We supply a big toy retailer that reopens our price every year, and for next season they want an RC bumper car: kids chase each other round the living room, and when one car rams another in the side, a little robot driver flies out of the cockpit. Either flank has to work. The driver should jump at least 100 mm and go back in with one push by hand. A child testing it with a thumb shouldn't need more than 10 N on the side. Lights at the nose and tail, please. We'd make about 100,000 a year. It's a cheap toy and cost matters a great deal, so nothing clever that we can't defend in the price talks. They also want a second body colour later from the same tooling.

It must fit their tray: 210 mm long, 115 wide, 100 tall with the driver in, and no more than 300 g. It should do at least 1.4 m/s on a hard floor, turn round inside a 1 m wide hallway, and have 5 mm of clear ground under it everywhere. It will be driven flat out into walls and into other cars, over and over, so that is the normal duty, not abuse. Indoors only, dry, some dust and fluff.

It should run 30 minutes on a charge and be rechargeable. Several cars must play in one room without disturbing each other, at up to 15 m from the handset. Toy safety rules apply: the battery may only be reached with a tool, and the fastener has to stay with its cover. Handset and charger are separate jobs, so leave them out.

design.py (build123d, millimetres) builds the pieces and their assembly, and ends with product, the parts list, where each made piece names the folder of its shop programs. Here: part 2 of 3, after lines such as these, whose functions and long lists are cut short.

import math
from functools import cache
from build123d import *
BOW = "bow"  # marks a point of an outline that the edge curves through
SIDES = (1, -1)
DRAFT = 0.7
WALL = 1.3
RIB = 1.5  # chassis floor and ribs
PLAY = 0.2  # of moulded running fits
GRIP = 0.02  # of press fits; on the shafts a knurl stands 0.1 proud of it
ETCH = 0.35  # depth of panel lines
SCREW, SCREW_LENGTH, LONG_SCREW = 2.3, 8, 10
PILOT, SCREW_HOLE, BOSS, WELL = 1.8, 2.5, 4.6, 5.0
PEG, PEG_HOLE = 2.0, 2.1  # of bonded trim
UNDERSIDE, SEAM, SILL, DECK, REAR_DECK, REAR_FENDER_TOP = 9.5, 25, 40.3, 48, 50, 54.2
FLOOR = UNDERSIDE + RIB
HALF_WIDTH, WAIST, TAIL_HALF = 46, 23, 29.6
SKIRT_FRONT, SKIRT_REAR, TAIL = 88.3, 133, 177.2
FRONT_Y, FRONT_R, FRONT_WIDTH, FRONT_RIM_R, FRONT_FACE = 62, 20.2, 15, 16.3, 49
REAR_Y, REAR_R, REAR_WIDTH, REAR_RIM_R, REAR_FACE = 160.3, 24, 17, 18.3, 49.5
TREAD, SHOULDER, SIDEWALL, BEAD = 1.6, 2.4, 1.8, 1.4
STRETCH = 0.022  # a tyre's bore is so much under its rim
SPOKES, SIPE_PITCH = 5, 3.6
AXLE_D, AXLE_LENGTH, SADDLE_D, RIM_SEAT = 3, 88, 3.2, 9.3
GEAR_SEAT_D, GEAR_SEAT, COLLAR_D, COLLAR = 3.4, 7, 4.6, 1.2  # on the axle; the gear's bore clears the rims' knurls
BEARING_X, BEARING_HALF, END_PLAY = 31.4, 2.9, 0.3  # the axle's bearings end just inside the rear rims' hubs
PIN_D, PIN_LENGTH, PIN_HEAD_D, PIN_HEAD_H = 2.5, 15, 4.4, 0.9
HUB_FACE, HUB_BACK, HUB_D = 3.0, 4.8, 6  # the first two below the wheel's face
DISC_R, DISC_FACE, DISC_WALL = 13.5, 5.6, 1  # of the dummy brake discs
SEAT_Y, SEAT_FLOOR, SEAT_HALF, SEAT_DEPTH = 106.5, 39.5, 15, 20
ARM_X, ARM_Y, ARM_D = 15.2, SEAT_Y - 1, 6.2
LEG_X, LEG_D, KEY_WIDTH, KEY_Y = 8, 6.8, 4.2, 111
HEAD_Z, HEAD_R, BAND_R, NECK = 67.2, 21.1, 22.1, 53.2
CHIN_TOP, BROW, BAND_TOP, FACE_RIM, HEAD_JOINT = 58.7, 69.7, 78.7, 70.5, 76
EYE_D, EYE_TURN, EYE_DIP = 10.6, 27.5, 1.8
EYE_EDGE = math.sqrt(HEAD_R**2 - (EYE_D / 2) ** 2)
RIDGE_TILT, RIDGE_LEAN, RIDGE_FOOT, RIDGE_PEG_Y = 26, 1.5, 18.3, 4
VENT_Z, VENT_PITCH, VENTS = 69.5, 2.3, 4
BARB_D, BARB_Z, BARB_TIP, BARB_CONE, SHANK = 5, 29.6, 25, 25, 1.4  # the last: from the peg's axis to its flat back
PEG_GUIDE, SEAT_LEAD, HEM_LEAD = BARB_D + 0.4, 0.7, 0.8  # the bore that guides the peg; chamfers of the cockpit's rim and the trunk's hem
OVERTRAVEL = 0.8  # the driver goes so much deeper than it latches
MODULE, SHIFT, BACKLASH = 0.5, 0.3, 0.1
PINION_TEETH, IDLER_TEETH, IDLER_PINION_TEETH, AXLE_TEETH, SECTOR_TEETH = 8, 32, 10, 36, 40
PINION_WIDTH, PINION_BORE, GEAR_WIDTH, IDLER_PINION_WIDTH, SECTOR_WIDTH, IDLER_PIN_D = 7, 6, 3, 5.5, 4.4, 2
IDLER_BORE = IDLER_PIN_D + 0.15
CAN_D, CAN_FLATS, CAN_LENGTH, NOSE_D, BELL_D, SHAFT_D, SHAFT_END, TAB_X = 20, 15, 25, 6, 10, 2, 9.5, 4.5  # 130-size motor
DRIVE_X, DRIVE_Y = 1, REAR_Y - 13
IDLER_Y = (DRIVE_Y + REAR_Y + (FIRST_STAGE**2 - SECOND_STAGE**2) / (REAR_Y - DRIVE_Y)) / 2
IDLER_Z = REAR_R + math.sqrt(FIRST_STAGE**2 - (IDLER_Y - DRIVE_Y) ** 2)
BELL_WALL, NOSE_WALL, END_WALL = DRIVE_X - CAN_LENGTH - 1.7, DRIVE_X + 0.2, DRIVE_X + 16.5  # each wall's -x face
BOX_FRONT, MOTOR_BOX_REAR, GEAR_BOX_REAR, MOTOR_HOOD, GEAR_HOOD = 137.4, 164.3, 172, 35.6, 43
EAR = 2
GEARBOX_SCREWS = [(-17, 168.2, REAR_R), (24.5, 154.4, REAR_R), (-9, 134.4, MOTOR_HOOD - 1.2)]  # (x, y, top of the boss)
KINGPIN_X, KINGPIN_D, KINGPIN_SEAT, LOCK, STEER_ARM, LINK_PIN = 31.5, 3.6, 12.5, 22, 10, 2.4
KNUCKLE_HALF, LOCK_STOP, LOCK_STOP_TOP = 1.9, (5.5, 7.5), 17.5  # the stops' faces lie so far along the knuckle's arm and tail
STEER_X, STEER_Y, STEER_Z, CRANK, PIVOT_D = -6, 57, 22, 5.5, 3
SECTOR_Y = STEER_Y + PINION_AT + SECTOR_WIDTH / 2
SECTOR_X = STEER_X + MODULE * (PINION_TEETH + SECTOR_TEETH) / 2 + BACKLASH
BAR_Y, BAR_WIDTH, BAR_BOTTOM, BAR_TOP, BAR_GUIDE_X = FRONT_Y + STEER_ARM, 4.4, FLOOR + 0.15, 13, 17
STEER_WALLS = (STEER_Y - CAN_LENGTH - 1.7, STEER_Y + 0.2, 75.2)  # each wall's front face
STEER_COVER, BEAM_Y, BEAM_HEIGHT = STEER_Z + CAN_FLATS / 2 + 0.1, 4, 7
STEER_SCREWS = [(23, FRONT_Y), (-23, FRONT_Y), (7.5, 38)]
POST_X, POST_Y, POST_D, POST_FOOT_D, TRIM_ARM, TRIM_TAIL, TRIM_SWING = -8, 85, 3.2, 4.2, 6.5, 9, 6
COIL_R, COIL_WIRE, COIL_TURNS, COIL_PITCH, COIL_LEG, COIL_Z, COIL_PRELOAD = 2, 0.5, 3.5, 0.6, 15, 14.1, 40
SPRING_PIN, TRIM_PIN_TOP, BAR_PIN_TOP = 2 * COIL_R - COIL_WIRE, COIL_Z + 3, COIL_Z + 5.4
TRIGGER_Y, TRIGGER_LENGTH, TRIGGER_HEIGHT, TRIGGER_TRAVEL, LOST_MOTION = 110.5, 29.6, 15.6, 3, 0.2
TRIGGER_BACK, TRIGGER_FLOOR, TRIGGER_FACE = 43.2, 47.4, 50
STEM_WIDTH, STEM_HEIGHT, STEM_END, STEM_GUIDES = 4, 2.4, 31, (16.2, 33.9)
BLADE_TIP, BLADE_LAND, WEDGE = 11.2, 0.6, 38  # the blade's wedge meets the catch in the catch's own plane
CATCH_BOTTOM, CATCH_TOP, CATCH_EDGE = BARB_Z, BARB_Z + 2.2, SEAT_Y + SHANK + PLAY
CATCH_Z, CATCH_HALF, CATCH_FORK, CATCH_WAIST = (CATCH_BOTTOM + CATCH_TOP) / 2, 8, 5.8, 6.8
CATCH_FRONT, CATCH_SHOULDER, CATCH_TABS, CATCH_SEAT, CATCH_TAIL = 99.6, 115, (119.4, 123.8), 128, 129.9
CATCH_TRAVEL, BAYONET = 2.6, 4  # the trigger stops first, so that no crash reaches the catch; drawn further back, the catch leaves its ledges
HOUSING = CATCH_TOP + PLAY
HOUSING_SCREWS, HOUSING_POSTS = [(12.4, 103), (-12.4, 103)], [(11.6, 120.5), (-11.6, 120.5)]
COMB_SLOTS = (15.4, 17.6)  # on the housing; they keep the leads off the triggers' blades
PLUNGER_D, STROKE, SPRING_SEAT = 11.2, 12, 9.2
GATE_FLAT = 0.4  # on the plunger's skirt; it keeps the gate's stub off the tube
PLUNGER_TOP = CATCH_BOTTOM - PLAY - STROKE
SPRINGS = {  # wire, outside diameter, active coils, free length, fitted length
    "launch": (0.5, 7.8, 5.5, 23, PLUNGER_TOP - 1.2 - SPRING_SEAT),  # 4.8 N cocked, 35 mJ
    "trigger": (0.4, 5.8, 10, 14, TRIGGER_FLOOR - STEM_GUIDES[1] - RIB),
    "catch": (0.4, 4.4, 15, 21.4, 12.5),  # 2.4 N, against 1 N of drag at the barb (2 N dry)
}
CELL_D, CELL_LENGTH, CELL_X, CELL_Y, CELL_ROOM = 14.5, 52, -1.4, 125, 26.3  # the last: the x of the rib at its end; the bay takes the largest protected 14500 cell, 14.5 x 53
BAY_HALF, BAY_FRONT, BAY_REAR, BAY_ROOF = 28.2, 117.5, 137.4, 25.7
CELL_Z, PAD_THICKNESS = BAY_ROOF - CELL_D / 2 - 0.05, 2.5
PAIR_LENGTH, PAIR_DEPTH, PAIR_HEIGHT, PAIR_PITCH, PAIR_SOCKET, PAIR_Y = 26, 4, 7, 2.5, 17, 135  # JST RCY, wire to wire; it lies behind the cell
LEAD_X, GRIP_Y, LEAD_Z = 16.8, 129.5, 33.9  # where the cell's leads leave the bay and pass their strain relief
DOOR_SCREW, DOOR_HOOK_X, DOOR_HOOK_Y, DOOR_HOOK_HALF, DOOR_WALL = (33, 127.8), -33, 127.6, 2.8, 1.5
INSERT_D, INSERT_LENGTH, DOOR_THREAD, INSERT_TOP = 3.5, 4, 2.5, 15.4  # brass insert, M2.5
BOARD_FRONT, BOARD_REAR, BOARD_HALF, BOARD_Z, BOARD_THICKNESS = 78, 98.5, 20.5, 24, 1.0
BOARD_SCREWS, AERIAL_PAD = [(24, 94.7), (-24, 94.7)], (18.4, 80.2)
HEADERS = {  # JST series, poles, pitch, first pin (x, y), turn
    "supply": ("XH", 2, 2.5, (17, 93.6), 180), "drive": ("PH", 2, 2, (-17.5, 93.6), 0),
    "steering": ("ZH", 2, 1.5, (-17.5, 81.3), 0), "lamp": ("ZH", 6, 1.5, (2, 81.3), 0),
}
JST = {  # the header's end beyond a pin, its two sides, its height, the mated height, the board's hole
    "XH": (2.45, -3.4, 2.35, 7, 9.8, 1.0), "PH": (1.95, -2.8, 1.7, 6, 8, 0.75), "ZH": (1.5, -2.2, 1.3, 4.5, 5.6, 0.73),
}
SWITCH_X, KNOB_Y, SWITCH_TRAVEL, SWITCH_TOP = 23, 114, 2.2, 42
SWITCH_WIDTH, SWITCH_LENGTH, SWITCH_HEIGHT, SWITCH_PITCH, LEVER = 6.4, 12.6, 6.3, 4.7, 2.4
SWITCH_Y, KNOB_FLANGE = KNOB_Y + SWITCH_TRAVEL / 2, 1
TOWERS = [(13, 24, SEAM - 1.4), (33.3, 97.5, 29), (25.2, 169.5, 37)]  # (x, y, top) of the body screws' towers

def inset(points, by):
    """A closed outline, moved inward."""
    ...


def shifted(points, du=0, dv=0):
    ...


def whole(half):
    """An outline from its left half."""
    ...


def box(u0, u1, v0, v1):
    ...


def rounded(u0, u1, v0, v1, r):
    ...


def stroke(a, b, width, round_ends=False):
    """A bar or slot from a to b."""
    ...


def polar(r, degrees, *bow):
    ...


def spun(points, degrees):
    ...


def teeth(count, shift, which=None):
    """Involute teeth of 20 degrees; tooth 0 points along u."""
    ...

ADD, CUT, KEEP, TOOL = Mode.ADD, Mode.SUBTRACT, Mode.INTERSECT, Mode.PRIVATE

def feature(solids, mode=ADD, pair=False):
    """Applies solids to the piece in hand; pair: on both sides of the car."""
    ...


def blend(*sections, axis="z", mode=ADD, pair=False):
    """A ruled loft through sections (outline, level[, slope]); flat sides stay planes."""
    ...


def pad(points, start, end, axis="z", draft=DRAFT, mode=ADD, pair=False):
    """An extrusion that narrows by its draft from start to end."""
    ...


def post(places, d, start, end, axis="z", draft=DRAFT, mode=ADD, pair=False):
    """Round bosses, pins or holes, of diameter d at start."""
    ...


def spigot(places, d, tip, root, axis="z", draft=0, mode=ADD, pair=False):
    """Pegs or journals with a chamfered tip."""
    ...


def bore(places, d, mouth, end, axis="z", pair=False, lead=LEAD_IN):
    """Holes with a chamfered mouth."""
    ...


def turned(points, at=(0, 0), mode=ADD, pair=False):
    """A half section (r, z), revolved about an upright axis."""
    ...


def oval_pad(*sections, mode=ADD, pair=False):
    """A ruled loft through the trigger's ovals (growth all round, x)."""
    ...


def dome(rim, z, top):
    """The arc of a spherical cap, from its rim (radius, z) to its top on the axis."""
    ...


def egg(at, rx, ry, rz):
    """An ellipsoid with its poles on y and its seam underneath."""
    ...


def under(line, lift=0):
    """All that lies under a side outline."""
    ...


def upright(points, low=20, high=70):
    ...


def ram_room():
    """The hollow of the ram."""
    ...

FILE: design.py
def make_trigger():
    """Drawn as the left one, in its place on the car."""
    with BuildPart() as trigger:
        oval_pad((1.3, TRIGGER_BACK), (1.3, TRIGGER_BACK + WALL))  # flange
        oval_pad((0, TRIGGER_BACK + 1), (-0.05, 47.3), (-1.7, 48.7))
        oval_pad((-2.3, 48.5), (-2.5, TRIGGER_FACE))
        oval_pad((-3.7, TRIGGER_FACE + 1), (-3.9, 49.1), mode=CUT)
        grille = egg((48.6, TRIGGER_Y, SEAM), 1.6, 10.9, 3.9) & upright(box(48.8, 52, 95, 125), 15, 35)
        feature(grille.cut(*(upright(box(48, 52, TRIGGER_Y + k * 3.3 - 0.5, TRIGGER_Y + k * 3.3 + 0.5), 15, 35) for k in (-1.5, -0.5, 0.5, 1.5))).solids())
        oval_pad((-1.3, TRIGGER_BACK - 1), (-1.4, TRIGGER_FLOOR - 0.6), (-2.2, TRIGGER_FLOOR), mode=CUT)
        # The stem carries the spring; the blade above it ends in a wedge
        section = lambda z, k, width=STEM_WIDTH: box(TRIGGER_Y - width / 2 + k, TRIGGER_Y + width / 2 - k, z - STEM_HEIGHT / 2 + k, z + STEM_HEIGHT / 2 - k)
        blend((section(SEAM, 0), TRIGGER_FLOOR + 0.3), (section(SEAM, 0.16), STEM_END + 0.4), (section(SEAM, 0.5), STEM_END), axis="x")
        heel = BLADE_TIP + ((STEM_WIDTH - BLADE_LAND) / 2 - 0.33) / math.tan(math.radians(WEDGE))
        blend((section(CATCH_Z, 0), TRIGGER_FLOOR + 0.1), (section(CATCH_Z, 0.33), heel), (section(CATCH_Z, 0.36, BLADE_LAND + 0.72), BLADE_TIP), axis="x")
    return trigger.part


# ---------------------------------------------------------------- wheels (axis z, outer face at z = 0)

def tyre(r, width, rim_r):
    seat, k = (r - TREAD) * (1 - STRETCH), SHOULDER * (1 - math.sqrt(0.5))
    rib_lines = [p for z in (-width / 2 + 2.6, -width / 2 - 2.6) for p in ((r, z + 0.4), (r - 0.3, z + 0.25), (r - 0.3, z - 0.25), (r, z - 0.4))]
    count = round(2 * math.pi * r / SIPE_PITCH)
    with BuildPart() as part:
        turned([(rim_r, 0), (r - SHOULDER, 0), (r - k, -k, BOW), (r, -SHOULDER), *rib_lines, (r, SHOULDER - width), (r - k, k - width, BOW), (r - SHOULDER, -width),
                (seat - 0.8, -width), (seat - 0.8, BEAD - width), (seat, BEAD + 0.6 - width), (seat, -SIDEWALL - 0.5), (seat - 0.5, -SIDEWALL), (rim_r, -SIDEWALL)])
        sipe = box(r - 0.6, r + 1, -0.5, 0.5)  # straight, so that the mould draws along the axle
        feature([pad(spun(sipe, 360 * (n + shift) / count), end, -width / 2 + gap, draft=0, mode=TOOL) for n in range(count) for shift, end, gap in ((0, 1, 0.6), (0.5, -width - 1, -0.6))], CUT)
    return part.part


def rim(r, width, rim_r):
    """Barrel, lip and five dished twin spokes."""
    seat, lip, hub = r - TREAD, rim_r - 1.5, 4.2
    window = [polar(5.6, 36), (polar(lip - 0.1, 8.5)), polar(lip - 0.1, 36, BOW), polar(lip - 0.1, 63.5)]
    window = [polar(6.3, 27.5), *window[1:], polar(6.3, 44.5), polar(5.7, 36, BOW)]
    slot = [(6.8, -0.75), (lip - 1.2, -0.5), (lip - 1.2, 0.5), (6.8, 0.75)]
    with BuildPart() as part:
        turned([(0, -HUB_FACE), (hub, -HUB_FACE), (9, -1.5, BOW), (lip, -1), (lip + 0.4, 0.1), (rim_r, 0.1), (rim_r, -SIDEWALL), (seat - 0.5, -SIDEWALL), (seat, -SIDEWALL - 0.5),
                (seat - 0.12, BEAD + 0.6 - width), (seat - 1.05, BEAD + 0.1 - width), (seat - 1.21, -SIDEWALL - 1.2), (lip, -SIDEWALL - 1.2), (9, -3.5, BOW), (hub, -HUB_BACK), (0, -HUB_BACK)])
        feature([pad(spun(hole, 360 * n / SPOKES), 1, -6, draft=0, mode=TOOL) for n in range(SPOKES) for hole in (window, slot)], CUT)
        post([polar(3.7, 360 * (n + 0.5) / SPOKES) for n in range(SPOKES)], 1.4, -HUB_FACE - 0.5, -HUB_FACE + 0.7, draft=0)  # wheel nuts
    return part.part


def make_front_tyre():
    return tyre(FRONT_R, FRONT_WIDTH, FRONT_RIM_R)


def make_rear_tyre():
    return tyre(REAR_R, REAR_WIDTH, REAR_RIM_R)


STUB_END = KINGPIN_X + 6.3  # of the knuckle's stub axle


def make_front_rim():
    with BuildPart() as part:
        add(rim(FRONT_R, FRONT_WIDTH, FRONT_RIM_R))
        post((0, 0), HUB_D, -HUB_FACE - 1, STUB_END + PLAY - FRONT_FACE)
        bore((0, 0), PIN_D + PLAY, -HUB_FACE, -FRONT_WIDTH)
    return part.part


def make_rear_rim():
    end, floor = BEARING_X + END_PLAY - REAR_FACE, AXLE_LENGTH / 2 - REAR_FACE
    with BuildPart() as part:
        add(rim(REAR_R, REAR_WIDTH, REAR_RIM_R))
        post((0, 0), PIN_HEAD_D, -HUB_FACE - 0.5, -HUB_FACE + 1, draft=8)  # hub cap
        post((0, 0), HUB_D, -HUB_FACE - 1, end)
        bore((0, 0), AXLE_D - GRIP, floor - RIM_SEAT, floor, lead=0.1)
        post((0, 0), AXLE_D + 0.8, end, floor - RIM_SEAT, draft=6, mode=CUT)
    return part.part


def make_disc():
    """Dummy brake disc and calliper, behind the spokes."""
    back = -DISC_FACE - DISC_WALL
    calliper = [polar(9.6, -30), polar(DISC_R + 1.2, -26), polar(DISC_R + 1.2, 0, BOW), polar(DISC_R + 1.2, 26), polar(9.6, 30), polar(9.6, 0, BOW)]
    with BuildPart() as disc:
        turned([(0, back), (DISC_R, back), (DISC_R, -DISC_FACE), (7, -DISC_FACE), (6.2, -HUB_BACK), (0, -HUB_BACK)])
        pad(calliper, back, 1.5 - DISC_FACE, draft=3)
        bore((0, 0), HUB_D + 0.05, -HUB_BACK, back)
    return disc.part


# ---------------------------------------------------------------- driver (about the seat's middle line)

def on_ball(r, z, *bow):
    return (math.sqrt(r * r - (z - HEAD_Z) ** 2), z, *bow)


def ball_arc(r, z0, z1):
    return [on_ball(r, z0), on_ball(r, (z0 + z1) / 2, BOW), on_ball(r, z1)]


def ball(r):
    return Solid.make_sphere(r, Plane((0, 0, HEAD_Z), x_dir=(0, 1, 0), z_dir=(0, 0, 1)))


def eye_place(side):
    return Pos(0, 0, HEAD_Z) * Rot(0, 0, side * EYE_TURN) * Rot(90 + EYE_DIP, 0, 0)


def ridge_place(side):
    return Pos(0, 0, HEAD_Z) * Rot(RIDGE_LEAN, 0, 0) * Rot(0, side * RIDGE_TILT, 0)


CHIN_FLOOR = NECK + 1.1


def make_face():
    inner = HEAD_R - WALL
    with BuildPart() as face:
        turned([(0, CHIN_FLOOR), *ball_arc(HEAD_R, CHIN_FLOOR, FACE_RIM), (inner + 0.05, FACE_RIM), *ball_arc(inner, HEAD_Z, CHIN_FLOOR + WALL), (0, CHIN_FLOOR + WALL)])
        # Two openings in the floor, screw well, bosses and slots for the eyes' pegs
        for way in (1, -1):
            pad([(-12, 5.5 * way), (12, 5.5 * way), (0, 13.5 * way, BOW)], CHIN_FLOOR - 1, CHIN_FLOOR + WALL + 0.5, draft=0, mode=CUT)
        post((0, 0), WELL + 2.9, CHIN_FLOOR + 1, HEAD_JOINT)
        post((0, 0), WELL + 0.5, CHIN_FLOOR, HEAD_JOINT - RIB, mode=CUT)
        post((0, 0), SCREW_HOLE, HEAD_JOINT - 2, HEAD_JOINT + 1, draft=0, mode=CUT)
        post((LEG_X, 0), BOSS, CHIN_FLOOR + 1, CHIN_FLOOR + 8.5, pair=True)
        bore((LEG_X, 0), PILOT, CHIN_FLOOR, CHIN_FLOOR + 9, pair=True)
        slot = pad([(-PEG_HOLE / 2, HEAD_Z - 0.65), (0, HEAD_Z - 0.65 - PEG_HOLE / 2, BOW), (PEG_HOLE / 2, HEAD_Z - 0.65), (PEG_HOLE / 2 + 0.1, 72), (-PEG_HOLE / 2 - 0.1, 72)], -23, -18, "y", 0, TOOL)
        feature(slot.rotate(Axis.Z, EYE_TURN), CUT, pair=True)
    return face.part


def make_chin_guard():
    with BuildPart() as guard:
        turned([(0, NECK), *ball_arc(BAND_R, NECK, HEAD_Z), *ball_arc(HEAD_R, HEAD_Z, CHIN_FLOOR), (0, CHIN_FLOOR)])
        nose = pad([(-2.2, 50), (2.2, 50), (2.05, 66), (1.6, 66.9, BOW), (0.9, 67.1), (-0.9, 67.1), (-1.6, 66.9, BOW), (-2.05, 66)], -25, 0, "y", 0, TOOL)
        gap = pad(whole([(4.6, CHIN_FLOOR + 0.05), (5.6, CHIN_TOP + 1)]), -25, 0, "y", 0, TOOL)
        feature(upright(box(-25, 25, -25, 25), CHIN_TOP, 70) + gap - nose, CUT)
        pad(stroke((0, 56), (0, 65.2), 1.1, True), -25, 0, "y", 0, CUT)  # slit of the nose strip
        post((LEG_X, 0), SCREW_HOLE, NECK - 1, NECK + 2, draft=0, mode=CUT, pair=True)
    return guard.part


def make_band():
    ledge = BAND_TOP - 1.1
    with BuildPart() as part:
        turned([*ball_arc(BAND_R, HEAD_Z, BAND_TOP), (15.6, BAND_TOP), (15.6, ledge), *ball_arc(HEAD_R, ledge, HEAD_Z)])
        pad([(-25, 60), (-25, BROW), (-7, BROW), (-4.4, HEAD_Z - 0.3), (-4.4, 60)], -25, 25, "x", 0, CUT)  # visor opening
        notch = post((0, HEAD_Z - 0.65), EYE_D + 0.3, -25, -15, "y", 0, TOOL)
        feature(notch.rotate(Axis.Z, EYE_TURN), CUT, pair=True)
        skin = ball(BAND_R + ETCH) - ball(BAND_R - ETCH)
        feature([pad(stroke((-1.6, z), (4.6, z), 1.4, True), 15, 25, "x", 0, TOOL) & skin for z in (VENT_Z + k * VENT_PITCH for k in range(VENTS))], pair=True)  # louvres
    return part.part


def make_crown():
    top, inner = HEAD_R + 0.2, HEAD_R - 1.1
    with BuildPart() as crown:
        turned([on_ball(top, BAND_TOP), on_ball(top, 85, BOW), (0, HEAD_Z + top), (0, HEAD_Z + inner), on_ball(inner, 85, BOW), on_ball(inner, 81.2), (14.35, BAND_TOP - 1.4),
                (15.45, BAND_TOP - 1.4), (15.5, BAND_TOP)])
        post((0, 0), BOSS, HEAD_JOINT, HEAD_Z + inner + 0.5, draft=-DRAFT)
        bore((0, 0), PILOT, HEAD_JOINT, HEAD_Z + inner - 0.2)
        for y in (-RIDGE_PEG_Y, RIDGE_PEG_Y):  # for the ridges' pegs
            x, y, z = (ridge_place(1) * Pos(0, y, (top + inner) / 2 - 0.4)).position
            pad(stroke((x - 0.45, y), (x + 0.45, y), PEG_HOLE + 0.1, True), z + 3, z - 3, draft=0, mode=CUT, pair=True)
    return crown.part


def make_ridge():
    with BuildPart() as ridge:
        add(egg((0, 0, 17.6), 3.6, 11.6, 6.8))
        add(ball(HEAD_R + 0.2).translate((0, 0, -HEAD_Z)).rotate(Axis.X, -90), mode=CUT)
        add(upright(box(-5, 5, -11.3, 11.3), RIDGE_FOOT, 30), mode=KEEP)
        spigot([(0, -RIDGE_PEG_Y), (0, RIDGE_PEG_Y)], PEG, 19.2, 22)
    return ridge.part


def make_eye():
    with BuildPart() as eye:
        turned([*dome(EYE_D / 2, EYE_EDGE, HEAD_R)[::-1], *dome(EYE_D / 2, EYE_EDGE + 1, HEAD_R + 1.8)])
        spigot((0, 0), PEG, HEAD_R - 2.2, HEAD_R + 0.5)
    return eye.part


def make_trunk():
    low, r, arm = SEAT_FLOOR + OVERTRAVEL, ARM_D / 2, (ARM_X, ARM_Y - SEAT_Y)
    hem = low + HEM_LEAD
    outline = lambda by, k: rounded(-14.4 + by + k, 14.4 - by - k, -9.4 + by + k, 9.4 - by - k, 5.4 - by)
    keyway = lambda by: box(-KEY_WIDTH / 2 - 0.45 - by, KEY_WIDTH / 2 + 0.45 + by, KEY_Y - SEAT_Y - 0.4 - by, 12)
    with BuildPart() as trunk:
        blend((outline(HEM_LEAD, 0), low), (outline(0, 0), hem), (outline(0, 1), NECK))
        turned([(0, low), (r - HEM_LEAD, low), (r, hem), *dome(r - 0.15, 49, 51.8)], arm, pair=True)
        pad(box(-4, 4, -11, -8.85), NECK + 1, 42.5, mode=CUT)  # chest panel
        # Hollow, and the keyway that faces it forward in the seat
        room = blend((outline(WALL, -0.07), low - 1), (outline(WALL, 0.9), NECK - WALL), mode=TOOL)
        feature(room - pad(keyway(1.25), NECK, low - 2, draft=0.55, mode=TOOL), CUT)
        pad(stroke((11, arm[1]), arm, ARM_D - 2.6, True), low - 1, 49.5, draft=1, mode=CUT, pair=True)
        pad(keyway(0), NECK + 1, low - 1, draft=0.55, mode=CUT)
        post((LEG_X, 0), SCREW_HOLE, NECK - 2, NECK + 1, draft=0, mode=CUT, pair=True)
    return trunk.part


def make_peg():
    """The barbed peg between the driver's two legs; its tip is a cone all round."""
    top, sole, r, tip = NECK - WALL, SEAT_FLOOR - 0.8, BARB_D / 2, 1.1
    cone = (r - 0.05 - tip) / math.tan(math.radians(BARB_CONE))
    with BuildPart() as peg:
        turned([(0, BARB_TIP), (tip, BARB_TIP), (r - 0.05, BARB_TIP + cone), (r - 0.03, BARB_Z), (r + 0.18, top - 1), (0, top - 1)])
        pad([(SHANK, BARB_Z), (SHANK - 0.22, top), (4, top), (4, BARB_Z)], -4, 4, "x", 0, CUT)
        pad(box(-LEG_X, LEG_X, -3, SHANK - 0.25), top, top - RIB, draft=0)
        turned([(0, sole), (LEG_D / 2 - 0.4, sole), (LEG_D / 2, sole + 0.4), (LEG_D / 2 + 0.15, top), (0, top)], (LEG_X, 0), pair=True)
        post((LEG_X, 0), WELL, sole, top - RIB, mode=CUT, pair=True)
        post((LEG_X, 0), SCREW_HOLE, top - 2, top + 1, draft=0, mode=CUT, pair=True)
    return peg.part



def rib_wall(u0, u1, v0, v1, start, end, mode=ADD, pair=False):
    """An upright rib or block."""
    return pad(box(u0, u1, v0, v1), start, end, draft=0.55, mode=mode, pair=pair)


def gusset(outline, y, thickness=WALL):
    """A rib across the car, with the outline (x, z)."""
    low, high = min(z for _, z in outline), max(z for _, z in outline)
    return rib_wall(-50, 50, y - thickness / 2, y + thickness / 2, low, high, TOOL) & pad(outline, y - 2, y + 2, "y", 0, TOOL)


def screw_boss(places, top, start=FLOOR - 0.5, depth=7.5):
    """Bosses for tapping screws; a tall one is cored from below too."""
    post(places, BOSS, top, start, draft=-0.55)
    bore(places, PILOT, top, top - depth)
    if top - depth - start > 3:
        post(places, 2.6, UNDERSIDE, top - depth - 1.2, mode=CUT)


def saddles(seats, start, end, axis):
    """Half seats (u, z, diameter) that a wall and its cover share."""
    feature([post((u, z), d, start, end, axis, 0, TOOL) for u, z, d in seats], CUT)


def drive_saddles():
    """The axle runs, greased, in the saddles of the tub's side walls, and passes the inner walls."""
    passage, idler = (REAR_Y, REAR_R, AXLE_D + 0.6), (IDLER_Y, IDLER_Z, IDLER_PIN_D + 0.04)
    saddles([(DRIVE_Y, REAR_R, BELL_D + 0.1)], BELL_WALL - 0.3, BELL_WALL + 2, "x")
    saddles([(DRIVE_Y, REAR_R, NOSE_D + 0.1), idler], NOSE_WALL - 0.2, NOSE_WALL + 2, "x")
    saddles([idler], END_WALL - 0.5, END_WALL + RIB + PLAY, "x")
    saddles([passage], 2 - TAIL_HALF, TAIL_HALF - 2, "x")
    saddles([(REAR_Y, REAR_R, SADDLE_D)], -BEARING_X - 1, BEARING_X + 1, "x")


def steering_saddles():
    pivot = (SECTOR_X, STEER_Z, PIVOT_D + PLAY)
    for y, seats in zip(STEER_WALLS, ([(STEER_X, STEER_Z, BELL_D + 0.1)], [(STEER_X, STEER_Z, NOSE_D + 0.1), pivot], [pivot])):
        saddles(seats, y - 0.2, y + RIB + 0.2, "y")


def pedestal(by=0):
    """The raised part of the gearbox's joint, which carries the idler's pin."""
    return [(IDLER_Y - 2.1 - by, REAR_R - 1), (IDLER_Y - 2 - by, IDLER_Z), (IDLER_Y + 2.6 + by, IDLER_Z), (IDLER_Y + 4.6 + by, REAR_R - 1)]

def make_chassis():
    plan = whole([(0, 2.7), (13.1, 7.1, BOW), (24.5, 13.8), (32.1, 21.3), (32.1, 30), (WAIST, 35), (WAIST, SKIRT_FRONT), (HALF_WIDTH - 0.2, SKIRT_FRONT),
                  (HALF_WIDTH - 0.2, SKIRT_REAR - 0.3), (TAIL_HALF, SKIRT_REAR - 0.3), (TAIL_HALF, TAIL - 0.2)])
    roof = BAY_ROOF + WALL
    with BuildPart() as chassis:
        # Tub, with the wheel wells' liners standing above the seam
        pad(plan, UNDERSIDE, 47, draft=-DRAFT)
        pad(inset(plan, WALL), FLOOR, 48, draft=-DRAFT, mode=CUT)
        tops = [(-1, 14.5), (35.5, 14.5), (36.5, SEAM), (53, SEAM), (54.4, FLOOR), (78, FLOOR), (79, SEAM), (85, SEAM), (86, 37), (134, 37), (135, 46.5), (171.6, 46.5), (172.4, SEAM), (180, SEAM), (180, 50), (-1, 50)]
        pad(tops, -50, 50, "x", 0, CUT)
        pad([(44.3, SEAM), (44, 50), (50, 50), (50, SEAM)], 80, 140, "y", 0, CUT, pair=True)
        oval_pad((0.3, 43), (0.3, 48), mode=CUT, pair=True)
        # The axle's bearings reach out to the wheels' hubs, each under a slot that the gearbox cover fills
        post((REAR_Y, REAR_R), 2 * BEARING_HALF, TAIL_HALF - 0.5, BEARING_X, "x", 0, pair=True)
        pad(shifted(whole([(BEARING_HALF + 0.05, REAR_R), (BEARING_HALF + 0.3, 50)]), REAR_Y), 27, 33, "x", 0, CUT, pair=True)
        # Buttresses behind the ram take a crash into the floor and the front towers
        x, y, top = TOWERS[0]
        feature(rib_wall(1.5, 3.3, 0, STEER_WALLS[0] + 1, UNDERSIDE, top + 1, TOOL) & ram_room() & under([(0, top + 1), (y + 3, top + 1), (STEER_WALLS[0] + 2, 11)]), pair=True)  # astride the ram's tip; their tails pass under the motor's bell
        feature(rib_wall(x - 0.75, x + 0.75, 0, y - 3, UNDERSIDE, top + 1, TOOL) & ram_room(), pair=True)
        rib_wall(3 - x, x - 3, y - 0.75, y + 0.75, FLOOR - 0.5, top - 1)
        # Ears for the kingpins; at full lock each knuckle's arm or tail lies against a rib, which takes a blow on the wheel
        ear = [(WAIST - 1, -7.4), (KINGPIN_X - 4, -6.6), (KINGPIN_X + 1, -3.4), (KINGPIN_X + 3.5, 0, BOW), (KINGPIN_X + 1, 3.4), (KINGPIN_X - 4, 6.6), (WAIST - 1, 7.4)]
        pad(shifted(ear, 0, FRONT_Y), UNDERSIDE, FLOOR, draft=0, pair=True)
        post((KINGPIN_X, FRONT_Y), 6.4, FLOOR - 0.5, KINGPIN_SEAT, draft=0, pair=True)
        bore((KINGPIN_X, FRONT_Y), KINGPIN_D + PLAY, KINGPIN_SEAT, UNDERSIDE - 1, pair=True)
        for way in (1, -1):
            face = shifted(spun([(-KNUCKLE_HALF, way * along) for along in LOCK_STOP], way * LOCK), KINGPIN_X, FRONT_Y)
            rib = pad([*face, *((BAR_GUIDE_X + 0.5, y) for _, y in face[::-1])], FLOOR - 0.5, LOCK_STOP_TOP, draft=0.55, mode=TOOL)
            feature(rib & pad([(BAR_GUIDE_X, 5), (40, 5), (40, 20), (WAIST + 2, 20), (BAR_GUIDE_X, BAR_TOP)], 50, 75, "y", 0, TOOL), pair=True)
        # Steering: motor cradle, sector bearings, tie bar guides, spring post and trim slot
        for y, (x0, x1) in zip(STEER_WALLS, ((STEER_X - 8, STEER_X + 8), (STEER_X - 6, SECTOR_X + 4.5), (SECTOR_X - 4.5, SECTOR_X + 4.5))):
            rib_wall(x0, x1, y, y + RIB, FLOOR - 0.5, STEER_Z)
        steering_saddles()
        rib_wall(STEER_X - 6, STEER_X + 6, 44, 44 + RIB, FLOOR - 0.5, STEER_Z - CAN_FLATS / 2 - 0.05)
        for y in (BAR_Y - BAR_WIDTH / 2 - PLAY - RIB, BAR_Y + BAR_WIDTH / 2 + PLAY):
            pad(box(BAR_GUIDE_X, BAR_GUIDE_X + 4.5, y, y + RIB), FLOOR - 0.5, BAR_TOP + 0.5, draft=0, pair=True)
        screw_boss(STEER_SCREWS, STEER_COVER)
        spigot((POST_X, POST_Y), POST_FOOT_D, COIL_Z - 0.3, FLOOR - 0.5)
        post((POST_X, POST_Y), POST_D, FLOOR, BOARD_Z)
        trim = math.sin(math.radians(TRIM_SWING)) * TRIM_TAIL - (SCREW_HOLE - SCREW) / 2
        pad(stroke((POST_X - trim, POST_Y + TRIM_TAIL - 0.03), (POST_X + trim, POST_Y + TRIM_TAIL - 0.03), SCREW_HOLE, True), UNDERSIDE - 1, FLOOR + 1, draft=0, mode=CUT)
        screw_boss(BOARD_SCREWS, BOARD_Z, depth=8)
        # Cell bay, open below
        pad(box(-BAY_HALF - WALL, BAY_HALF + WALL, BAY_FRONT - WALL, BAY_REAR + WALL), FLOOR - 0.5, roof, draft=0.55)
        # Ejector: tube, sunk spring seat, housing bosses, the catch's rear stop
        turned([(0, SPRING_SEAT - RIB), (PLUNGER_D / 2 + 1.2, SPRING_SEAT - RIB), (PLUNGER_D / 2 + 1.65, UNDERSIDE), (PLUNGER_D / 2 + 1.45, CATCH_BOTTOM - 0.3), (0, CATCH_BOTTOM - 0.3)], (0, SEAT_Y))
        post((0, SEAT_Y), PLUNGER_D + 0.25, SPRING_SEAT, CATCH_BOTTOM, draft=-0.55, mode=CUT)
        post((0, SEAT_Y), 6.2, SPRING_SEAT - 0.5, SPRING_SEAT + 2, draft=3)
        post((0, SEAT_Y), 3.4, SPRING_SEAT - 2, SPRING_SEAT + 3, draft=0, mode=CUT)
        screw_boss(HOUSING_SCREWS, HOUSING)
        post(HOUSING_POSTS, 3.6, roof - 0.5, HOUSING)
        spigot(HOUSING_POSTS, PEG, HOUSING + 1.8, HOUSING - 0.5)
        rib_wall(-2.5, 2.5, CATCH_TAIL + CATCH_TRAVEL - 0.03, CATCH_TAIL + CATCH_TRAVEL + RIB, roof - 0.5, CATCH_TOP)
        # Triggers: two slotted guides each, and three ribs that take the crash end on
        for x, rear, z, k in zip(STEM_GUIDES, (BAY_FRONT - 0.7, TRIGGER_Y + 4.4), (CATCH_Z, SEAM), (0.28, 0.08)):
            rib_wall(x, x + RIB + 0.1, TRIGGER_Y - 4.4, rear, FLOOR - 0.5, HOUSING - 0.1, pair=True)
            pad(box(x - 1, x + 3, TRIGGER_Y - STEM_WIDTH / 2 - PLAY + k, TRIGGER_Y + STEM_WIDTH / 2 + PLAY - k), z - STEM_HEIGHT / 2 - 0.15 + k, HOUSING, draft=-DRAFT, mode=CUT, pair=True)
        for root, y, top in ((TOWERS[1][0] + 3, TRIGGER_Y - 13, 29), (STEM_GUIDES[0] + 0.8, TRIGGER_Y, SEAM - 4), (BAY_HALF + 0.6, TRIGGER_Y + 13, roof - 0.3)):
            rib_wall(root, TRIGGER_BACK - TRIGGER_TRAVEL + 0.05, y - RIB / 2, y + RIB / 2, FLOOR - 0.5, top, pair=True)
        # Strain relief of the cell's leads: a cable tie round them lies against a slotted rib
        rib_wall(LEAD_X - 3.5, LEAD_X + 3.5, GRIP_Y, GRIP_Y + 1.8, roof - 0.5, LEAD_Z + 2)
        pad(box(LEAD_X - 1.2, LEAD_X + 1.2, GRIP_Y - 1, GRIP_Y + 3), LEAD_Z - 1.2, LEAD_Z + 3, draft=-DRAFT, mode=CUT)
        # Gearbox: lower walls
        for x, rear in ((BELL_WALL, MOTOR_BOX_REAR), (NOSE_WALL, GEAR_BOX_REAR), (END_WALL, GEAR_BOX_REAR)):
            wall = rib_wall(x, x + RIB, BOX_FRONT + 0.6, rear, FLOOR - 0.5, IDLER_Z, TOOL)
            side = pad(box(130, 175, 5, REAR_R), -30, 30, "x", 0, TOOL)
            feature(wall & (side if x == BELL_WALL else side + pad(pedestal(), -30, 30, "x", 0, TOOL)))
        rib_wall(BELL_WALL + 0.5, NOSE_WALL + 1, MOTOR_BOX_REAR - RIB, MOTOR_BOX_REAR, FLOOR - 0.5, REAR_R)
        rib_wall(NOSE_WALL + 0.5, END_WALL + 1, GEAR_BOX_REAR - RIB, GEAR_BOX_REAR, FLOOR - 0.5, REAR_R)
        rib_wall(-12, -12 + RIB, DRIVE_Y + CAN_FLATS / 2 - 0.05, DRIVE_Y + CAN_FLATS / 2 + 2.6, FLOOR - 0.5, REAR_R + 4)
        drive_saddles()
        for x, y, top in GEARBOX_SCREWS:
            screw_boss((x, y), top, roof - 0.5 if y < BAY_REAR else FLOOR - 0.5, 7)
        # Vents in the floor under both motors
        for k in range(4):
            pad(stroke((STEER_X - 5 + 3.4 * k, 47.5), (STEER_X - 5 + 3.4 * k, 55), 1.6, True), UNDERSIDE - 1, FLOOR + 1, draft=0, mode=CUT)
        for k in range(6):
            pad(stroke((DRIVE_X - 4 - 3.4 * k, DRIVE_Y - 5), (DRIVE_X - 4 - 3.4 * k, DRIVE_Y + 5), 1.6, True), UNDERSIDE - 1, FLOOR + 1, draft=0, mode=CUT)
        # Towers of the body screws
        for x, y, top in TOWERS:
            socket = top > SEAM
            post((x, y), WELL + 2.7, top + socket, FLOOR - 0.5, draft=-0.55, pair=True)
            post((x, y), WELL, top - RIB, UNDERSIDE - 1, draft=-0.55, mode=CUT, pair=True)
            post((x, y), SCREW_HOLE, top - 2, top + 2, draft=0, mode=CUT, pair=True)
            if socket:
                post((x, y), BOSS + 0.3, top, top + 2, draft=-10, mode=CUT, pair=True)
        # Cell bay's hollow, its ribs, the window that passes the cell's socket, and the door's boss and slot
        room = pad(box(-BAY_HALF, BAY_HALF, BAY_FRONT, BAY_REAR), UNDERSIDE - 0.5, BAY_ROOF, draft=0.55, mode=TOOL)
        ribs = [rib_wall(x - 0.6, x + 0.6, CELL_Y + CELL_D / 2 + 0.05, BAY_REAR + 1, BAY_ROOF + 0.5, CELL_Z - 1.5, TOOL) for x in (-23, 23)]
        ribs.append(rib_wall(CELL_ROOM, BAY_HALF + 1, CELL_Y - 4, CELL_Y - 2.6, BAY_ROOF + 0.5, 14, TOOL))
        feature(room.cut(*ribs), CUT)
        pad(box(LEAD_X - PAIR_HEIGHT / 2 - 0.3, LEAD_X + PAIR_HEIGHT / 2 + 0.3, PAIR_Y - PAIR_DEPTH / 2 - 0.5, PAIR_Y + PAIR_DEPTH / 2 + 0.1), BAY_ROOF - 1, roof + 1, draft=0, mode=CUT)
        post(DOOR_SCREW, 7.6, FLOOR - 0.5, INSERT_TOP)
        bore(DOOR_SCREW, INSERT_D, INSERT_TOP, INSERT_TOP - INSERT_LENGTH)  # the insert goes in from above, so that the screw draws it against a shoulder
        post(DOOR_SCREW, DOOR_THREAD + PLAY, UNDERSIDE, INSERT_TOP, draft=0, mode=CUT)
        post(DOOR_SCREW, 5.4, UNDERSIDE - 1, UNDERSIDE + 0.5, draft=0, mode=CUT)  # for the washer that keeps the screw in the door
        pad(box(DOOR_HOOK_X - 1.5, DOOR_HOOK_X + 3, DOOR_HOOK_Y - DOOR_HOOK_HALF - PLAY, DOOR_HOOK_Y + DOOR_HOOK_HALF + PLAY), UNDERSIDE - 1, FLOOR + 1, draft=0, mode=CUT)
    return chassis.part


def make_door():
    low = UNDERSIDE - DOOR_WALL
    with BuildPart() as door:
        pad(rounded(DOOR_HOOK_X - 1.3, DOOR_SCREW[0] + 4, BAY_FRONT - 1.6, BAY_REAR + 1.6, 1.5), UNDERSIDE, low, draft=3)
        hook = [(0.6, low + 0.5), (0.6, FLOOR + 2.1), (-3.4, FLOOR + 2.1), (-3.4, FLOOR + 0.45), (-2.4, FLOOR + 0.15), (-1.3, FLOOR + 0.15), (-1.3, low + 0.5)]
        pad(shifted(hook, DOOR_HOOK_X), DOOR_HOOK_Y - DOOR_HOOK_HALF, DOOR_HOOK_Y + DOOR_HOOK_HALF, "y", 0)
        inside, thickness = 4.6, 1.2  # two ribs cradle the cell, and keep the door shut in a fall
        crest = CELL_Z - math.sqrt((CELL_D / 2) ** 2 - inside**2) - 0.1
        for y in (CELL_Y - inside - thickness, CELL_Y + inside):
            pad(box(0.4 - BAY_HALF, BAY_HALF - 3.4, y, y + thickness), UNDERSIDE - 0.5, crest)
        post(DOOR_SCREW, DOOR_THREAD + PLAY, low - 1, UNDERSIDE + 1, draft=0, mode=CUT)
    return door.part


def make_gearbox_cover():
    roof = BAY_ROOF + WALL
    hoods = ((BELL_WALL, NOSE_WALL + RIB, MOTOR_BOX_REAR, MOTOR_HOOD), (NOSE_WALL, END_WALL + RIB, GEAR_BOX_REAR, GEAR_HOOD))
    with BuildPart() as cover:
        for x0, x1, rear, top in hoods:
            rib_wall(x0 + 0.15, x1 - 0.15, BOX_FRONT, rear - 0.1, REAR_R, top)
        for x0, x1, rear, top in hoods:
            rib_wall(x0 + 1.35, x1 - 1.35, BOX_FRONT + 1.4, rear - 1.3, REAR_R - 1, top - 1.2, CUT)
        # Three ears, and a finger to each side that caps the axle's bearing
        for (x, y, z), (root, half) in zip(GEARBOX_SCREWS, ((MOTOR_BOX_REAR - 0.8, 3.2), (REAR_Y - 2, 3.2), (BOX_FRONT + 0.9, 3.8))):
            foot = min(z, roof + 0.1)
            pad([(x - half, root), (x - half, y), (x, y + math.copysign(half, y - root), BOW), (x + half, y), (x + half, root)], foot, z + EAR)
            if foot < z:  # a sleeve over the tall boss
                post((x, y), BOSS + 0.6, foot - 1, z, mode=CUT)
            post((x, y), SCREW_HOLE, z - 1, z + EAR + 1, draft=0, mode=CUT)
        for x0, x1 in ((END_WALL + 0.7, BEARING_X), (-BEARING_X, BELL_WALL + 0.9)):
            rib_wall(x0, x1, REAR_Y - BEARING_HALF + 0.05, REAR_Y + BEARING_HALF - 0.05, REAR_R, REAR_R + 4.2)
            rib_wall(x0, x1, REAR_Y - RIB / 2, REAR_Y + RIB / 2, REAR_R + 4, REAR_R + 10)
        pad([(130, 20), (BAY_REAR + WALL + 0.6, 20), (BAY_REAR + WALL + 0.4, roof + 0.1), (130, roof + 0.1)], -30, 30, "x", 0, CUT)  # steps over the cell bay
        pad(pedestal(0.15), NOSE_WALL - 0.5, END_WALL + 2, "x", 0, CUT)
        rib_wall(END_WALL + 0.7, END_WALL + RIB + 1.2, IDLER_Y - 2.2, IDLER_Y + 2.2, IDLER_Z, IDLER_Z + 2.3)  # shuts the idler's pin in
        drive_saddles()
        pad(box(BELL_WALL + 2, BELL_WALL + 9, DRIVE_Y + 7, DRIVE_Y + 12.5), MOTOR_HOOD + 1, MOTOR_HOOD - 2, draft=0, mode=CUT)  # passes the motor's plug
    return cover.part


def make_steering_cover():
    top, rear = STEER_COVER + WALL, STEER_WALLS[2] + RIB
    half = BEAM_Y + WALL / 2 + 0.2
    plan = whole([(15, FRONT_Y - half), (KINGPIN_X, FRONT_Y - half), (KINGPIN_X + 3.5, FRONT_Y, BOW), (KINGPIN_X, FRONT_Y + half), (17, FRONT_Y + half), (12, rear)])
    with BuildPart() as cover:
        pad([*plan, (STEER_X - 9, STEER_WALLS[0]), (STEER_SCREWS[2][0] + 3.5, STEER_WALLS[0]), (STEER_SCREWS[2][0] + 3.5, 53)], STEER_COVER, top, draft=0)
        for y in (FRONT_Y - BEAM_Y, FRONT_Y + BEAM_Y):  # two beams carry the car's weight from the screws to the kingpins
            feature(gusset(whole([(KINGPIN_X, top - 0.5), (KINGPIN_X, top + 1.5), (STEER_SCREWS[0][0] + 1, top + BEAM_HEIGHT), (19, top + BEAM_HEIGHT), (11, top + 4.5)]), y))
        for y, (x0, x1) in zip(STEER_WALLS, ((STEER_X - 8, STEER_X + 8), (STEER_X - 6, SECTOR_X + 4.5), (SECTOR_X - 4.5, SECTOR_X + 4.5))):
            rib_wall(x0, x1, y, y + RIB, STEER_COVER, STEER_Z)
        steering_saddles()
        rib_wall(SECTOR_X - 9.4, SECTOR_X + 4.6, FRONT_Y - BEAM_Y, FRONT_Y + BEAM_Y, top - 0.5, 33.9)  # hump over the sector
        rib_wall(SECTOR_X - 8.2, SECTOR_X + 3.4, FRONT_Y - 3.1, FRONT_Y + 3.3, STEER_COVER - 1, 32.7, CUT)
        pad(box(STEER_X - 6.5, STEER_X + 6.5, STEER_WALLS[0] + 2.2, STEER_WALLS[0] + 8), STEER_COVER - 1, top + 1, draft=0, mode=CUT)  # motor tabs
        post((KINGPIN_X, FRONT_Y), 6.2, top - 0.5, top + 1.2, draft=0, pair=True)
        bore((KINGPIN_X, FRONT_Y), KINGPIN_D + PLAY, STEER_COVER, top + 2, pair=True, lead=0.2)
        post(STEER_SCREWS, SCREW_HOLE, STEER_COVER - 1, top + 1, draft=0, mode=CUT)
        # A foot that keeps the centring spring on its post
        sole, toe = TRIM_PIN_TOP + PLAY, POST_Y + 3.2
        foot = [(rear - RIB, STEER_COVER), (rear - RIB + 0.2, sole), (toe, sole), (toe, sole + WALL), (rear + 0.2, sole + WALL), (rear, STEER_COVER)]
        feature(pad(foot, POST_X - 4, POST_X + 4, "x", 0, TOOL) & pad(box(POST_X - 3.5, POST_X + 3.5, 70, 95), STEER_COVER, sole, mode=TOOL))
        bore((POST_X, POST_Y), POST_D + PLAY, sole, sole + 2)
    return cover.part


def make_left_knuckle():
    """About its kingpin."""
    low, high, arm, tail = KINGPIN_SEAT + 0.05, STEER_COVER - PLAY, BAR_TOP + PLAY, LOCK_STOP[1] + PLAY
    side = [(-2.9, low), (2.9, low), (2.9, arm), (STEER_ARM + 1.7, arm), (STEER_ARM + 1.7, arm + 2.6), (tail, LOCK_STOP_TOP), (3.1, FRONT_R + 2), (3.1, high),
            (-3.1, high), (-3.1, FRONT_R + 2), (-tail, LOCK_STOP_TOP), (-tail, arm), (-2.9, arm)]
    with BuildPart() as knuckle:
        pad(side, -KNUCKLE_HALF, KNUCKLE_HALF, "x", 0)
        for tip in (UNDERSIDE - 0.3, STEER_COVER + 2.8):
            spigot((0, 0), KINGPIN_D, tip, FRONT_R)
        spigot((0, STEER_ARM), LINK_PIN, BAR_BOTTOM + 0.15, arm + 1)
        post((0, FRONT_R), 5.6, 1.5, STUB_END - KINGPIN_X, "x")
        bore((0, FRONT_R), PIN_D - GRIP, STUB_END - KINGPIN_X, FRONT_FACE - HUB_FACE + PLAY - PIN_LENGTH - KINGPIN_X, "x")  # its floor sets the wheel's end play
    return knuckle.part


def make_right_knuckle():
    with BuildPart() as knuckle:
        add(mirror(make_left_knuckle(), Plane.YZ, mode=TOOL))
    return knuckle.part


def make_tie_bar():
    front, rear, gap = BAR_Y - BAR_WIDTH / 2, BAR_Y + BAR_WIDTH / 2, (LINK_PIN + PLAY) / 2
    with BuildPart() as bar:
        pad(box(-KINGPIN_X, KINGPIN_X, front, rear), BAR_BOTTOM, BAR_TOP, draft=0)
        pad(stroke((KINGPIN_X, BAR_Y - 0.8), (KINGPIN_X, BAR_Y), 4.8, True), BAR_BOTTOM, BAR_TOP, draft=0, pair=True)
        pad(stroke((KINGPIN_X, BAR_Y - 0.8), (KINGPIN_X, BAR_Y), 2 * gap, True), BAR_BOTTOM - 1, BAR_TOP + 1, draft=0, mode=CUT, pair=True)
        for x in (SECTOR_X - gap - 2, SECTOR_X + gap):  # fork for the sector's pin
            rib_wall(x - 0.04, x + 2.04, SECTOR_Y + SECTOR_WIDTH / 2 + 0.7, front + 2, BAR_BOTTOM, STEER_Z - 2.6)
        post((POST_X, BAR_Y), SPRING_PIN + 0.03, BAR_TOP - 0.5, BAR_PIN_TOP, draft=0.55)
    return bar.part


def make_sector():
    """About its pivot; the teeth point to the car's right."""
    front, rear, middle = STEER_WALLS[1] + RIB + PLAY, STEER_WALLS[2] - PLAY, SECTOR_Y
    comb = spun(teeth(SECTOR_TEETH, -SHIFT, range(-6, 7)), 180)
    end, inner = math.degrees(math.atan2(comb[0][1], comb[0][0])), MODULE * SECTOR_TEETH / 2 - 2.3
    web = [polar(inner + 0.5, end), polar(inner + 0.5, 180, BOW), polar(inner + 0.5, -end), (-2, -CRANK), (0, -CRANK - 2, BOW), (2, -CRANK), (2.8, 0), (2.1, 1.9, BOW), (0.3, 2.8)]
    with BuildPart() as sector:
        pad(web, middle - 1.2, middle + 1.2, "y", 0)
        pad([*comb, polar(inner, -end), polar(inner, 180, BOW), polar(inner, end)], middle - SECTOR_WIDTH / 2, middle + SECTOR_WIDTH / 2, "y", 0)
        post((0, 0), 3.95, middle, front, "y", 0.55)
        post((0, 0), 3.95, middle, rear, "y", 0.55)
        for tip in (front - 2, rear + 2):
            spigot((0, 0), PIVOT_D, tip, middle, "y")
        post((0, -CRANK), LINK_PIN + 0.04, middle, 69, "y", 0.55)
    return sector.part


def make_trim_lever():
    """About the spring's post. A screw from below, in a slot of the floor, shifts its tail and clamps it."""
    top, eye = COIL_Z - 1, 3.8
    with BuildPart() as lever:
        pad([(-eye, 0), (-2, -TRIM_ARM), (0, -TRIM_ARM - 2, BOW), (2, -TRIM_ARM), (eye, 0), (2.7, TRIM_TAIL), (0, TRIM_TAIL + 2.7, BOW), (-2.7, TRIM_TAIL)], FLOOR, top, draft=0)
        bore((0, 0), POST_FOOT_D + PLAY, FLOOR, top)
        post((0, -TRIM_ARM), SPRING_PIN + 0.03, FLOOR + 1, TRIM_PIN_TOP, draft=0.55)
        post((0, TRIM_TAIL), BOSS + 0.2, FLOOR + 1, FLOOR + 7.2)
        bore((0, TRIM_TAIL), PILOT, FLOOR, FLOOR + 8)
    return lever.part


def make_centring_spring():
    """Both legs point forward, astride the pins of trim lever and tie bar."""
    leg = Vector(0, -COIL_LEG, 0)
    with BuildPart() as spring:
        with BuildLine() as wire:
            coil = Helix(COIL_PITCH, COIL_PITCH * COIL_TURNS, COIL_R)
            Line(coil @ 0 + leg, coil @ 0)
            Line(coil @ 1, coil @ 1 + leg)
        with BuildSketch(Plane(coil @ 0 + leg, z_dir=-leg)):
            Circle(COIL_WIRE / 2)
        sweep(path=wire.wire())
    return spring.part


def make_pinion():
    with BuildPart() as pinion:
        pad(teeth(PINION_TEETH, SHIFT), 0, PINION_WIDTH, draft=0)
        bore((0, 0), SHAFT_D - GRIP, 0, PINION_BORE, lead=0.2)
    return pinion.part


def dish(count, hub, z0, z1):
    """Thins a gear's web from both faces."""
    rim_r = MODULE * count / 2 - 2.2
    for face, way in ((z0, 1), (z1, -1)):
        turned([(hub, face - way), (rim_r + 0.3, face - way), (rim_r, face + way * 0.7), (hub + 0.2, face + way * 0.7)], mode=CUT)


IDLER_AT, AXLE_GEAR_AT = DRIVE_X + 4.5, DRIVE_X + 8.5  # each wheel's -x face


def make_idler():
    with BuildPart() as idler:
        pad(teeth(IDLER_TEETH, -SHIFT), 0, GEAR_WIDTH, draft=0)
        dish(IDLER_TEETH, 3.4, 0, GEAR_WIDTH)
        pad(teeth(IDLER_PINION_TEETH, SHIFT), GEAR_WIDTH, GEAR_WIDTH + IDLER_PINION_WIDTH, draft=0.6)
        post((0, 0), 4.4, 0.5, NOSE_WALL + RIB + PLAY - IDLER_AT)
        post((0, 0), 3.92, GEAR_WIDTH + IDLER_PINION_WIDTH - 0.5, END_WALL - PLAY - IDLER_AT, draft=0.55)
        bore((0, 0), IDLER_BORE, END_WALL - PLAY - IDLER_AT, -4)
    return idler.part


def make_axle_gear():
    """It is pressed up to the axle's collar."""
    with BuildPart() as gear:
        pad(teeth(AXLE_TEETH, -SHIFT), 0, GEAR_WIDTH + 1, draft=0)
        dish(AXLE_TEETH, 3.3, 0, GEAR_WIDTH + 1)
        post((0, 0), 6.2, GEAR_WIDTH, GEAR_SEAT)
        bore((0, 0), GEAR_SEAT_D - GRIP, 0, GEAR_SEAT + 1)
    return gear.part


def pointed(r, z, way):
    """The chamfered end of a pin's half section."""
    return [(0, z), (r - 0.25, z), (r, z + 0.4 * way)][::way]


AXLE_PROFILE = [*pointed(AXLE_D / 2, -AXLE_LENGTH / 2, 1), (AXLE_D / 2, AXLE_GEAR_AT - COLLAR), (COLLAR_D / 2, AXLE_GEAR_AT - COLLAR), (COLLAR_D / 2, AXLE_GEAR_AT),
                (GEAR_SEAT_D / 2, AXLE_GEAR_AT), (GEAR_SEAT_D / 2, AXLE_GEAR_AT + GEAR_SEAT - 0.5), (AXLE_D / 2, AXLE_GEAR_AT + GEAR_SEAT), *pointed(AXLE_D / 2, AXLE_LENGTH / 2, -1)]
PIN_PROFILE = [*pointed(PIN_D / 2, -PIN_LENGTH, 1), (PIN_D / 2, 0), (PIN_HEAD_D / 2, 0), *pointed(PIN_HEAD_D / 2, PIN_HEAD_H, -1)]


def make_axle():
    """Knurled under the gear and both rims; the rims' hubs locate it between its bearings."""
    with BuildPart() as axle:
        turned(AXLE_PROFILE)
    return axle.part


def make_wheel_pin():
    """Knurled at its tip. The rim runs on it greased, at 0.03 MPa and 0.1 m/s."""
    with BuildPart() as pin:
        turned(PIN_PROFILE)
    return pin.part


def make_plunger():
    """Its nose passes the shut catch."""
    low, nose = SPRING_SEAT + OVERTRAVEL + PLAY, CATCH_EDGE - SEAT_Y - PLAY
    r, inner = PLUNGER_D / 2, SPRINGS["launch"][1] / 2 + 0.4
    with BuildPart() as plunger:
        turned([(inner + 0.1, low), (r - 0.3, low), (r, low + 0.3), (r - 0.07, PLUNGER_TOP), (nose + 0.07, PLUNGER_TOP), (nose, BARB_TIP - 0.25), (nose - 0.2, BARB_TIP - 0.05), (0, BARB_TIP - 0.05),
                (0, PLUNGER_TOP - 1.2), (inner, PLUNGER_TOP - 1.2)])
        pad(box(r - GATE_FLAT, r + 1, -r, r), low, PLUNGER_TOP, draft=-0.55, mode=CUT)
    return plunger.part


CATCH_HEEL = CATCH_SEAT - SPRINGS["catch"][4]


def make_catch():
    """A fork astride the peg; its prongs and tabs run 20 apart between the housing's walls, roof and ledges."""
    ramp = lambda x: (x, TRIGGER_Y + BLADE_LAND / 2 + (x - BLADE_TIP + LOST_MOTION) * math.tan(math.radians(WEDGE)))
    lug, leg = BLADE_TIP + 1.3, CATCH_WAIST - 2
    plan = [(CATCH_FORK, CATCH_EDGE), (CATCH_FORK, CATCH_FRONT), (CATCH_HALF, CATCH_FRONT), ramp(CATCH_HALF), ramp(lug), (lug, CATCH_SHOULDER), (CATCH_WAIST, CATCH_SHOULDER),
            (CATCH_WAIST, CATCH_TABS[0]), (CATCH_HALF, CATCH_TABS[0]), (CATCH_HALF, CATCH_TABS[1]), (leg, CATCH_TABS[1]), (leg, CATCH_HEEL), (1.1, CATCH_HEEL), (1.1, CATCH_TAIL)]
    land = CATCH_BOTTOM + 0.6
    with BuildPart() as catch:
        pad(whole(plan), CATCH_BOTTOM, CATCH_TOP, draft=0)
        lead = (CATCH_TOP - land) * math.tan(math.radians(BARB_CONE))
        pad([(CATCH_EDGE, land), (CATCH_EDGE + lead, CATCH_TOP), (CATCH_EDGE, CATCH_TOP)], -3, 3, "x", 0, CUT)  # lead-in for the barb
    return catch.part


LEDGES = [(CATCH_FRONT, CATCH_FRONT + BAYONET - PLAY), (CATCH_TABS[0] + PLAY, CATCH_TABS[0] + BAYONET - 2 * PLAY)]
LEDGE_TOP = CATCH_BOTTOM - 0.15


def ledge_windows():
    """The openings over the ledges on which the catch slides."""
    return [pad(box(s * (CATCH_WAIST - 0.2), s * (CATCH_HALF + 0.2), y0 - 0.3, y1 + 0.3), LEDGE_TOP, HOUSING + WALL, draft=-DRAFT, mode=TOOL) for y0, y1 in LEDGES for s in SIDES]


def make_housing():
    """With the catch and its spring inside, it is lowered over the plunger as one unit."""
    top, side = HOUSING + WALL, CATCH_HALF + 0.15
    x0, x1, y0, y1 = SWITCH_X - SWITCH_WIDTH / 2 - 0.1, SWITCH_X + SWITCH_WIDTH / 2 + 0.1, SWITCH_Y - SWITCH_LENGTH / 2 - 0.1, SWITCH_Y + SWITCH_LENGTH / 2 + 0.1
    bed, front, rear, low = SWITCH_TOP - SWITCH_HEIGHT, CATCH_FRONT - WALL, CATCH_SEAT + WALL, LEDGE_TOP - 1.2
    with BuildPart() as housing:
        pad(whole([(side + WALL, front), (15.6, 100), (x0, 106), (x0, CATCH_SHOULDER), (x0 - 2, CATCH_SHOULDER), (14.2, 119), (14.2, 123), (side + WALL, 125), (side + WALL, rear)]), HOUSING, top, draft=0)
        post(HOUSING_SCREWS, SCREW_HOLE, HOUSING - 1, top + 1, draft=0, mode=CUT)
        post(HOUSING_POSTS, PEG_HOLE, HOUSING - 1, top + 1, draft=0, mode=CUT)
        # Collar that guides the peg; two lugs that stop the plunger and the shut catch
        collar = SEAT_FLOOR - 1.4 - PLAY
        post((0, SEAT_Y), PEG_GUIDE + 2 * WALL, top - 0.5, collar)
        rib_wall(PEG_GUIDE / 2 + 0.5, CATCH_FORK - PLAY, SEAT_Y - 4, CATCH_EDGE - 0.02, HOUSING, PLUNGER_TOP + STROKE, pair=True)
        turned([(0, HOUSING - 1), (PEG_GUIDE / 2, HOUSING - 1), (PEG_GUIDE / 2 + 0.07, collar - 0.5), (PEG_GUIDE / 2 + 0.5, collar), (0, collar)], (0, SEAT_Y), CUT)
        # Side walls with a gap for the triggers' blades, and four ledges, each under a window
        for wall, ledge in zip(((front, TRIGGER_Y - 2.6), (CATCH_SHOULDER + BAYONET + 0.1, rear)), LEDGES):
            rib_wall(side, side + WALL, *wall, HOUSING, low, pair=True)
            pad(box(CATCH_WAIST + 0.1, side + 0.5, *ledge), LEDGE_TOP, low, draft=0, pair=True)
        feature(ledge_windows(), CUT)
        # The catch spring's window, and its seat, which the catch's tail passes
        pad(box(-2.5, 2.5, CATCH_HEEL - 0.4, CATCH_SEAT), HOUSING - 1, top + 1, draft=0, mode=CUT)
        rib_wall(1.3, side + 0.5, CATCH_SEAT, rear, HOUSING, low, pair=True)
        # Combs for the leads; pocket of the power switch, slit from behind for its ready-soldered leads
        for x in (COMB_SLOTS[0] - 1.1, COMB_SLOTS[0] + 1.1, COMB_SLOTS[1] + 1.1):
            pad(box(x - 0.55, x + 0.55, TRIGGER_Y - 1.5, TRIGGER_Y + 1.5), top, top + 2.5, draft=0, pair=True)
        pad(box(x0 - WALL, x0, y0 - WALL, CATCH_SHOULDER), top, bed - 1, draft=0)
        pad(box(x0 - WALL, x1 + WALL, y0 - WALL, y1 + WALL), bed - WALL, bed + 2.1)
        pad(box(x0, x1, y0, y1), bed, bed + 3, draft=0, mode=CUT)
        pad(box(SWITCH_X - 1.5, SWITCH_X + 1.5, y0 + 0.7, y1 + 2), bed - 2, bed + 3, draft=0, mode=CUT)
    return housing.part


def coil_spring(name):
    wire, outer, _, _, fitted = SPRINGS[name]
    with BuildPart() as spring:
        with BuildSketch():
            Circle(outer / 2)
            Circle(outer / 2 - wire, mode=CUT)
        extrude(amount=fitted)
    return spring.part


def make_launch_spring():
    return coil_spring("launch")


def make_trigger_spring():
    return coil_spring("trigger")

def make_catch_spring():
    return coil_spring("catch")


BOARD = whole([(BOARD_HALF, BOARD_FRONT), (BOARD_HALF, 91), (BOARD_SCREWS[0][0] + 3.6, 91), (BOARD_SCREWS[0][0] + 3.6, BOARD_REAR)])


def header_place(name):
    *_, (x, y), turn = HEADERS[name]
    return Pos(x, y, 0) * Rot(0, 0, turn)


def header_pins(name):
    """(x, y) of each pin on the board."""
    _, poles, pitch, *_ = HEADERS[name]
    return [tuple((header_place(name) * Pos(k * pitch, 0, 0)).position)[:2] for k in range(poles)]


def make_board(pin_holes=True):
    with BuildPart() as board:
        with BuildSketch() as outline:
            Polygon(*BOARD, align=None)
            fillet(outline.vertices(), 1)
            with Locations(*BOARD_SCREWS):
                Circle(1.35, mode=CUT)
        extrude(amount=BOARD_THICKNESS)
        for name, (series, *_) in HEADERS.items() if pin_holes else ():
            post(header_pins(name), JST[series][-1], -1, BOARD_THICKNESS + 1, draft=0, mode=CUT)
    return board.part


# ---------------------------------------------------------------- bought parts

def make_motor():
    """130-size can; the shaft leaves the front face at z = 0."""
    with BuildPart() as motor:
        with BuildSketch():
            Circle(CAN_D / 2)
            Rectangle(CAN_D + 1, CAN_FLATS, mode=KEEP)
        extrude(amount=-CAN_LENGTH)
        post((0, 0), NOSE_D, 0, 1.6, draft=0)
        post((0, 0), BELL_D, -CAN_LENGTH, -CAN_LENGTH - 2, draft=0)
        pad(box(TAB_X - 0.8, TAB_X + 0.8, CAN_FLATS / 2 - 1, CAN_FLATS / 2 + 2.6), -23, -22.6, draft=0, pair=True)
        post((0, 0), SHAFT_D + 0.06, 2, -CAN_LENGTH - 1, draft=0, mode=CUT)
    return motor.part
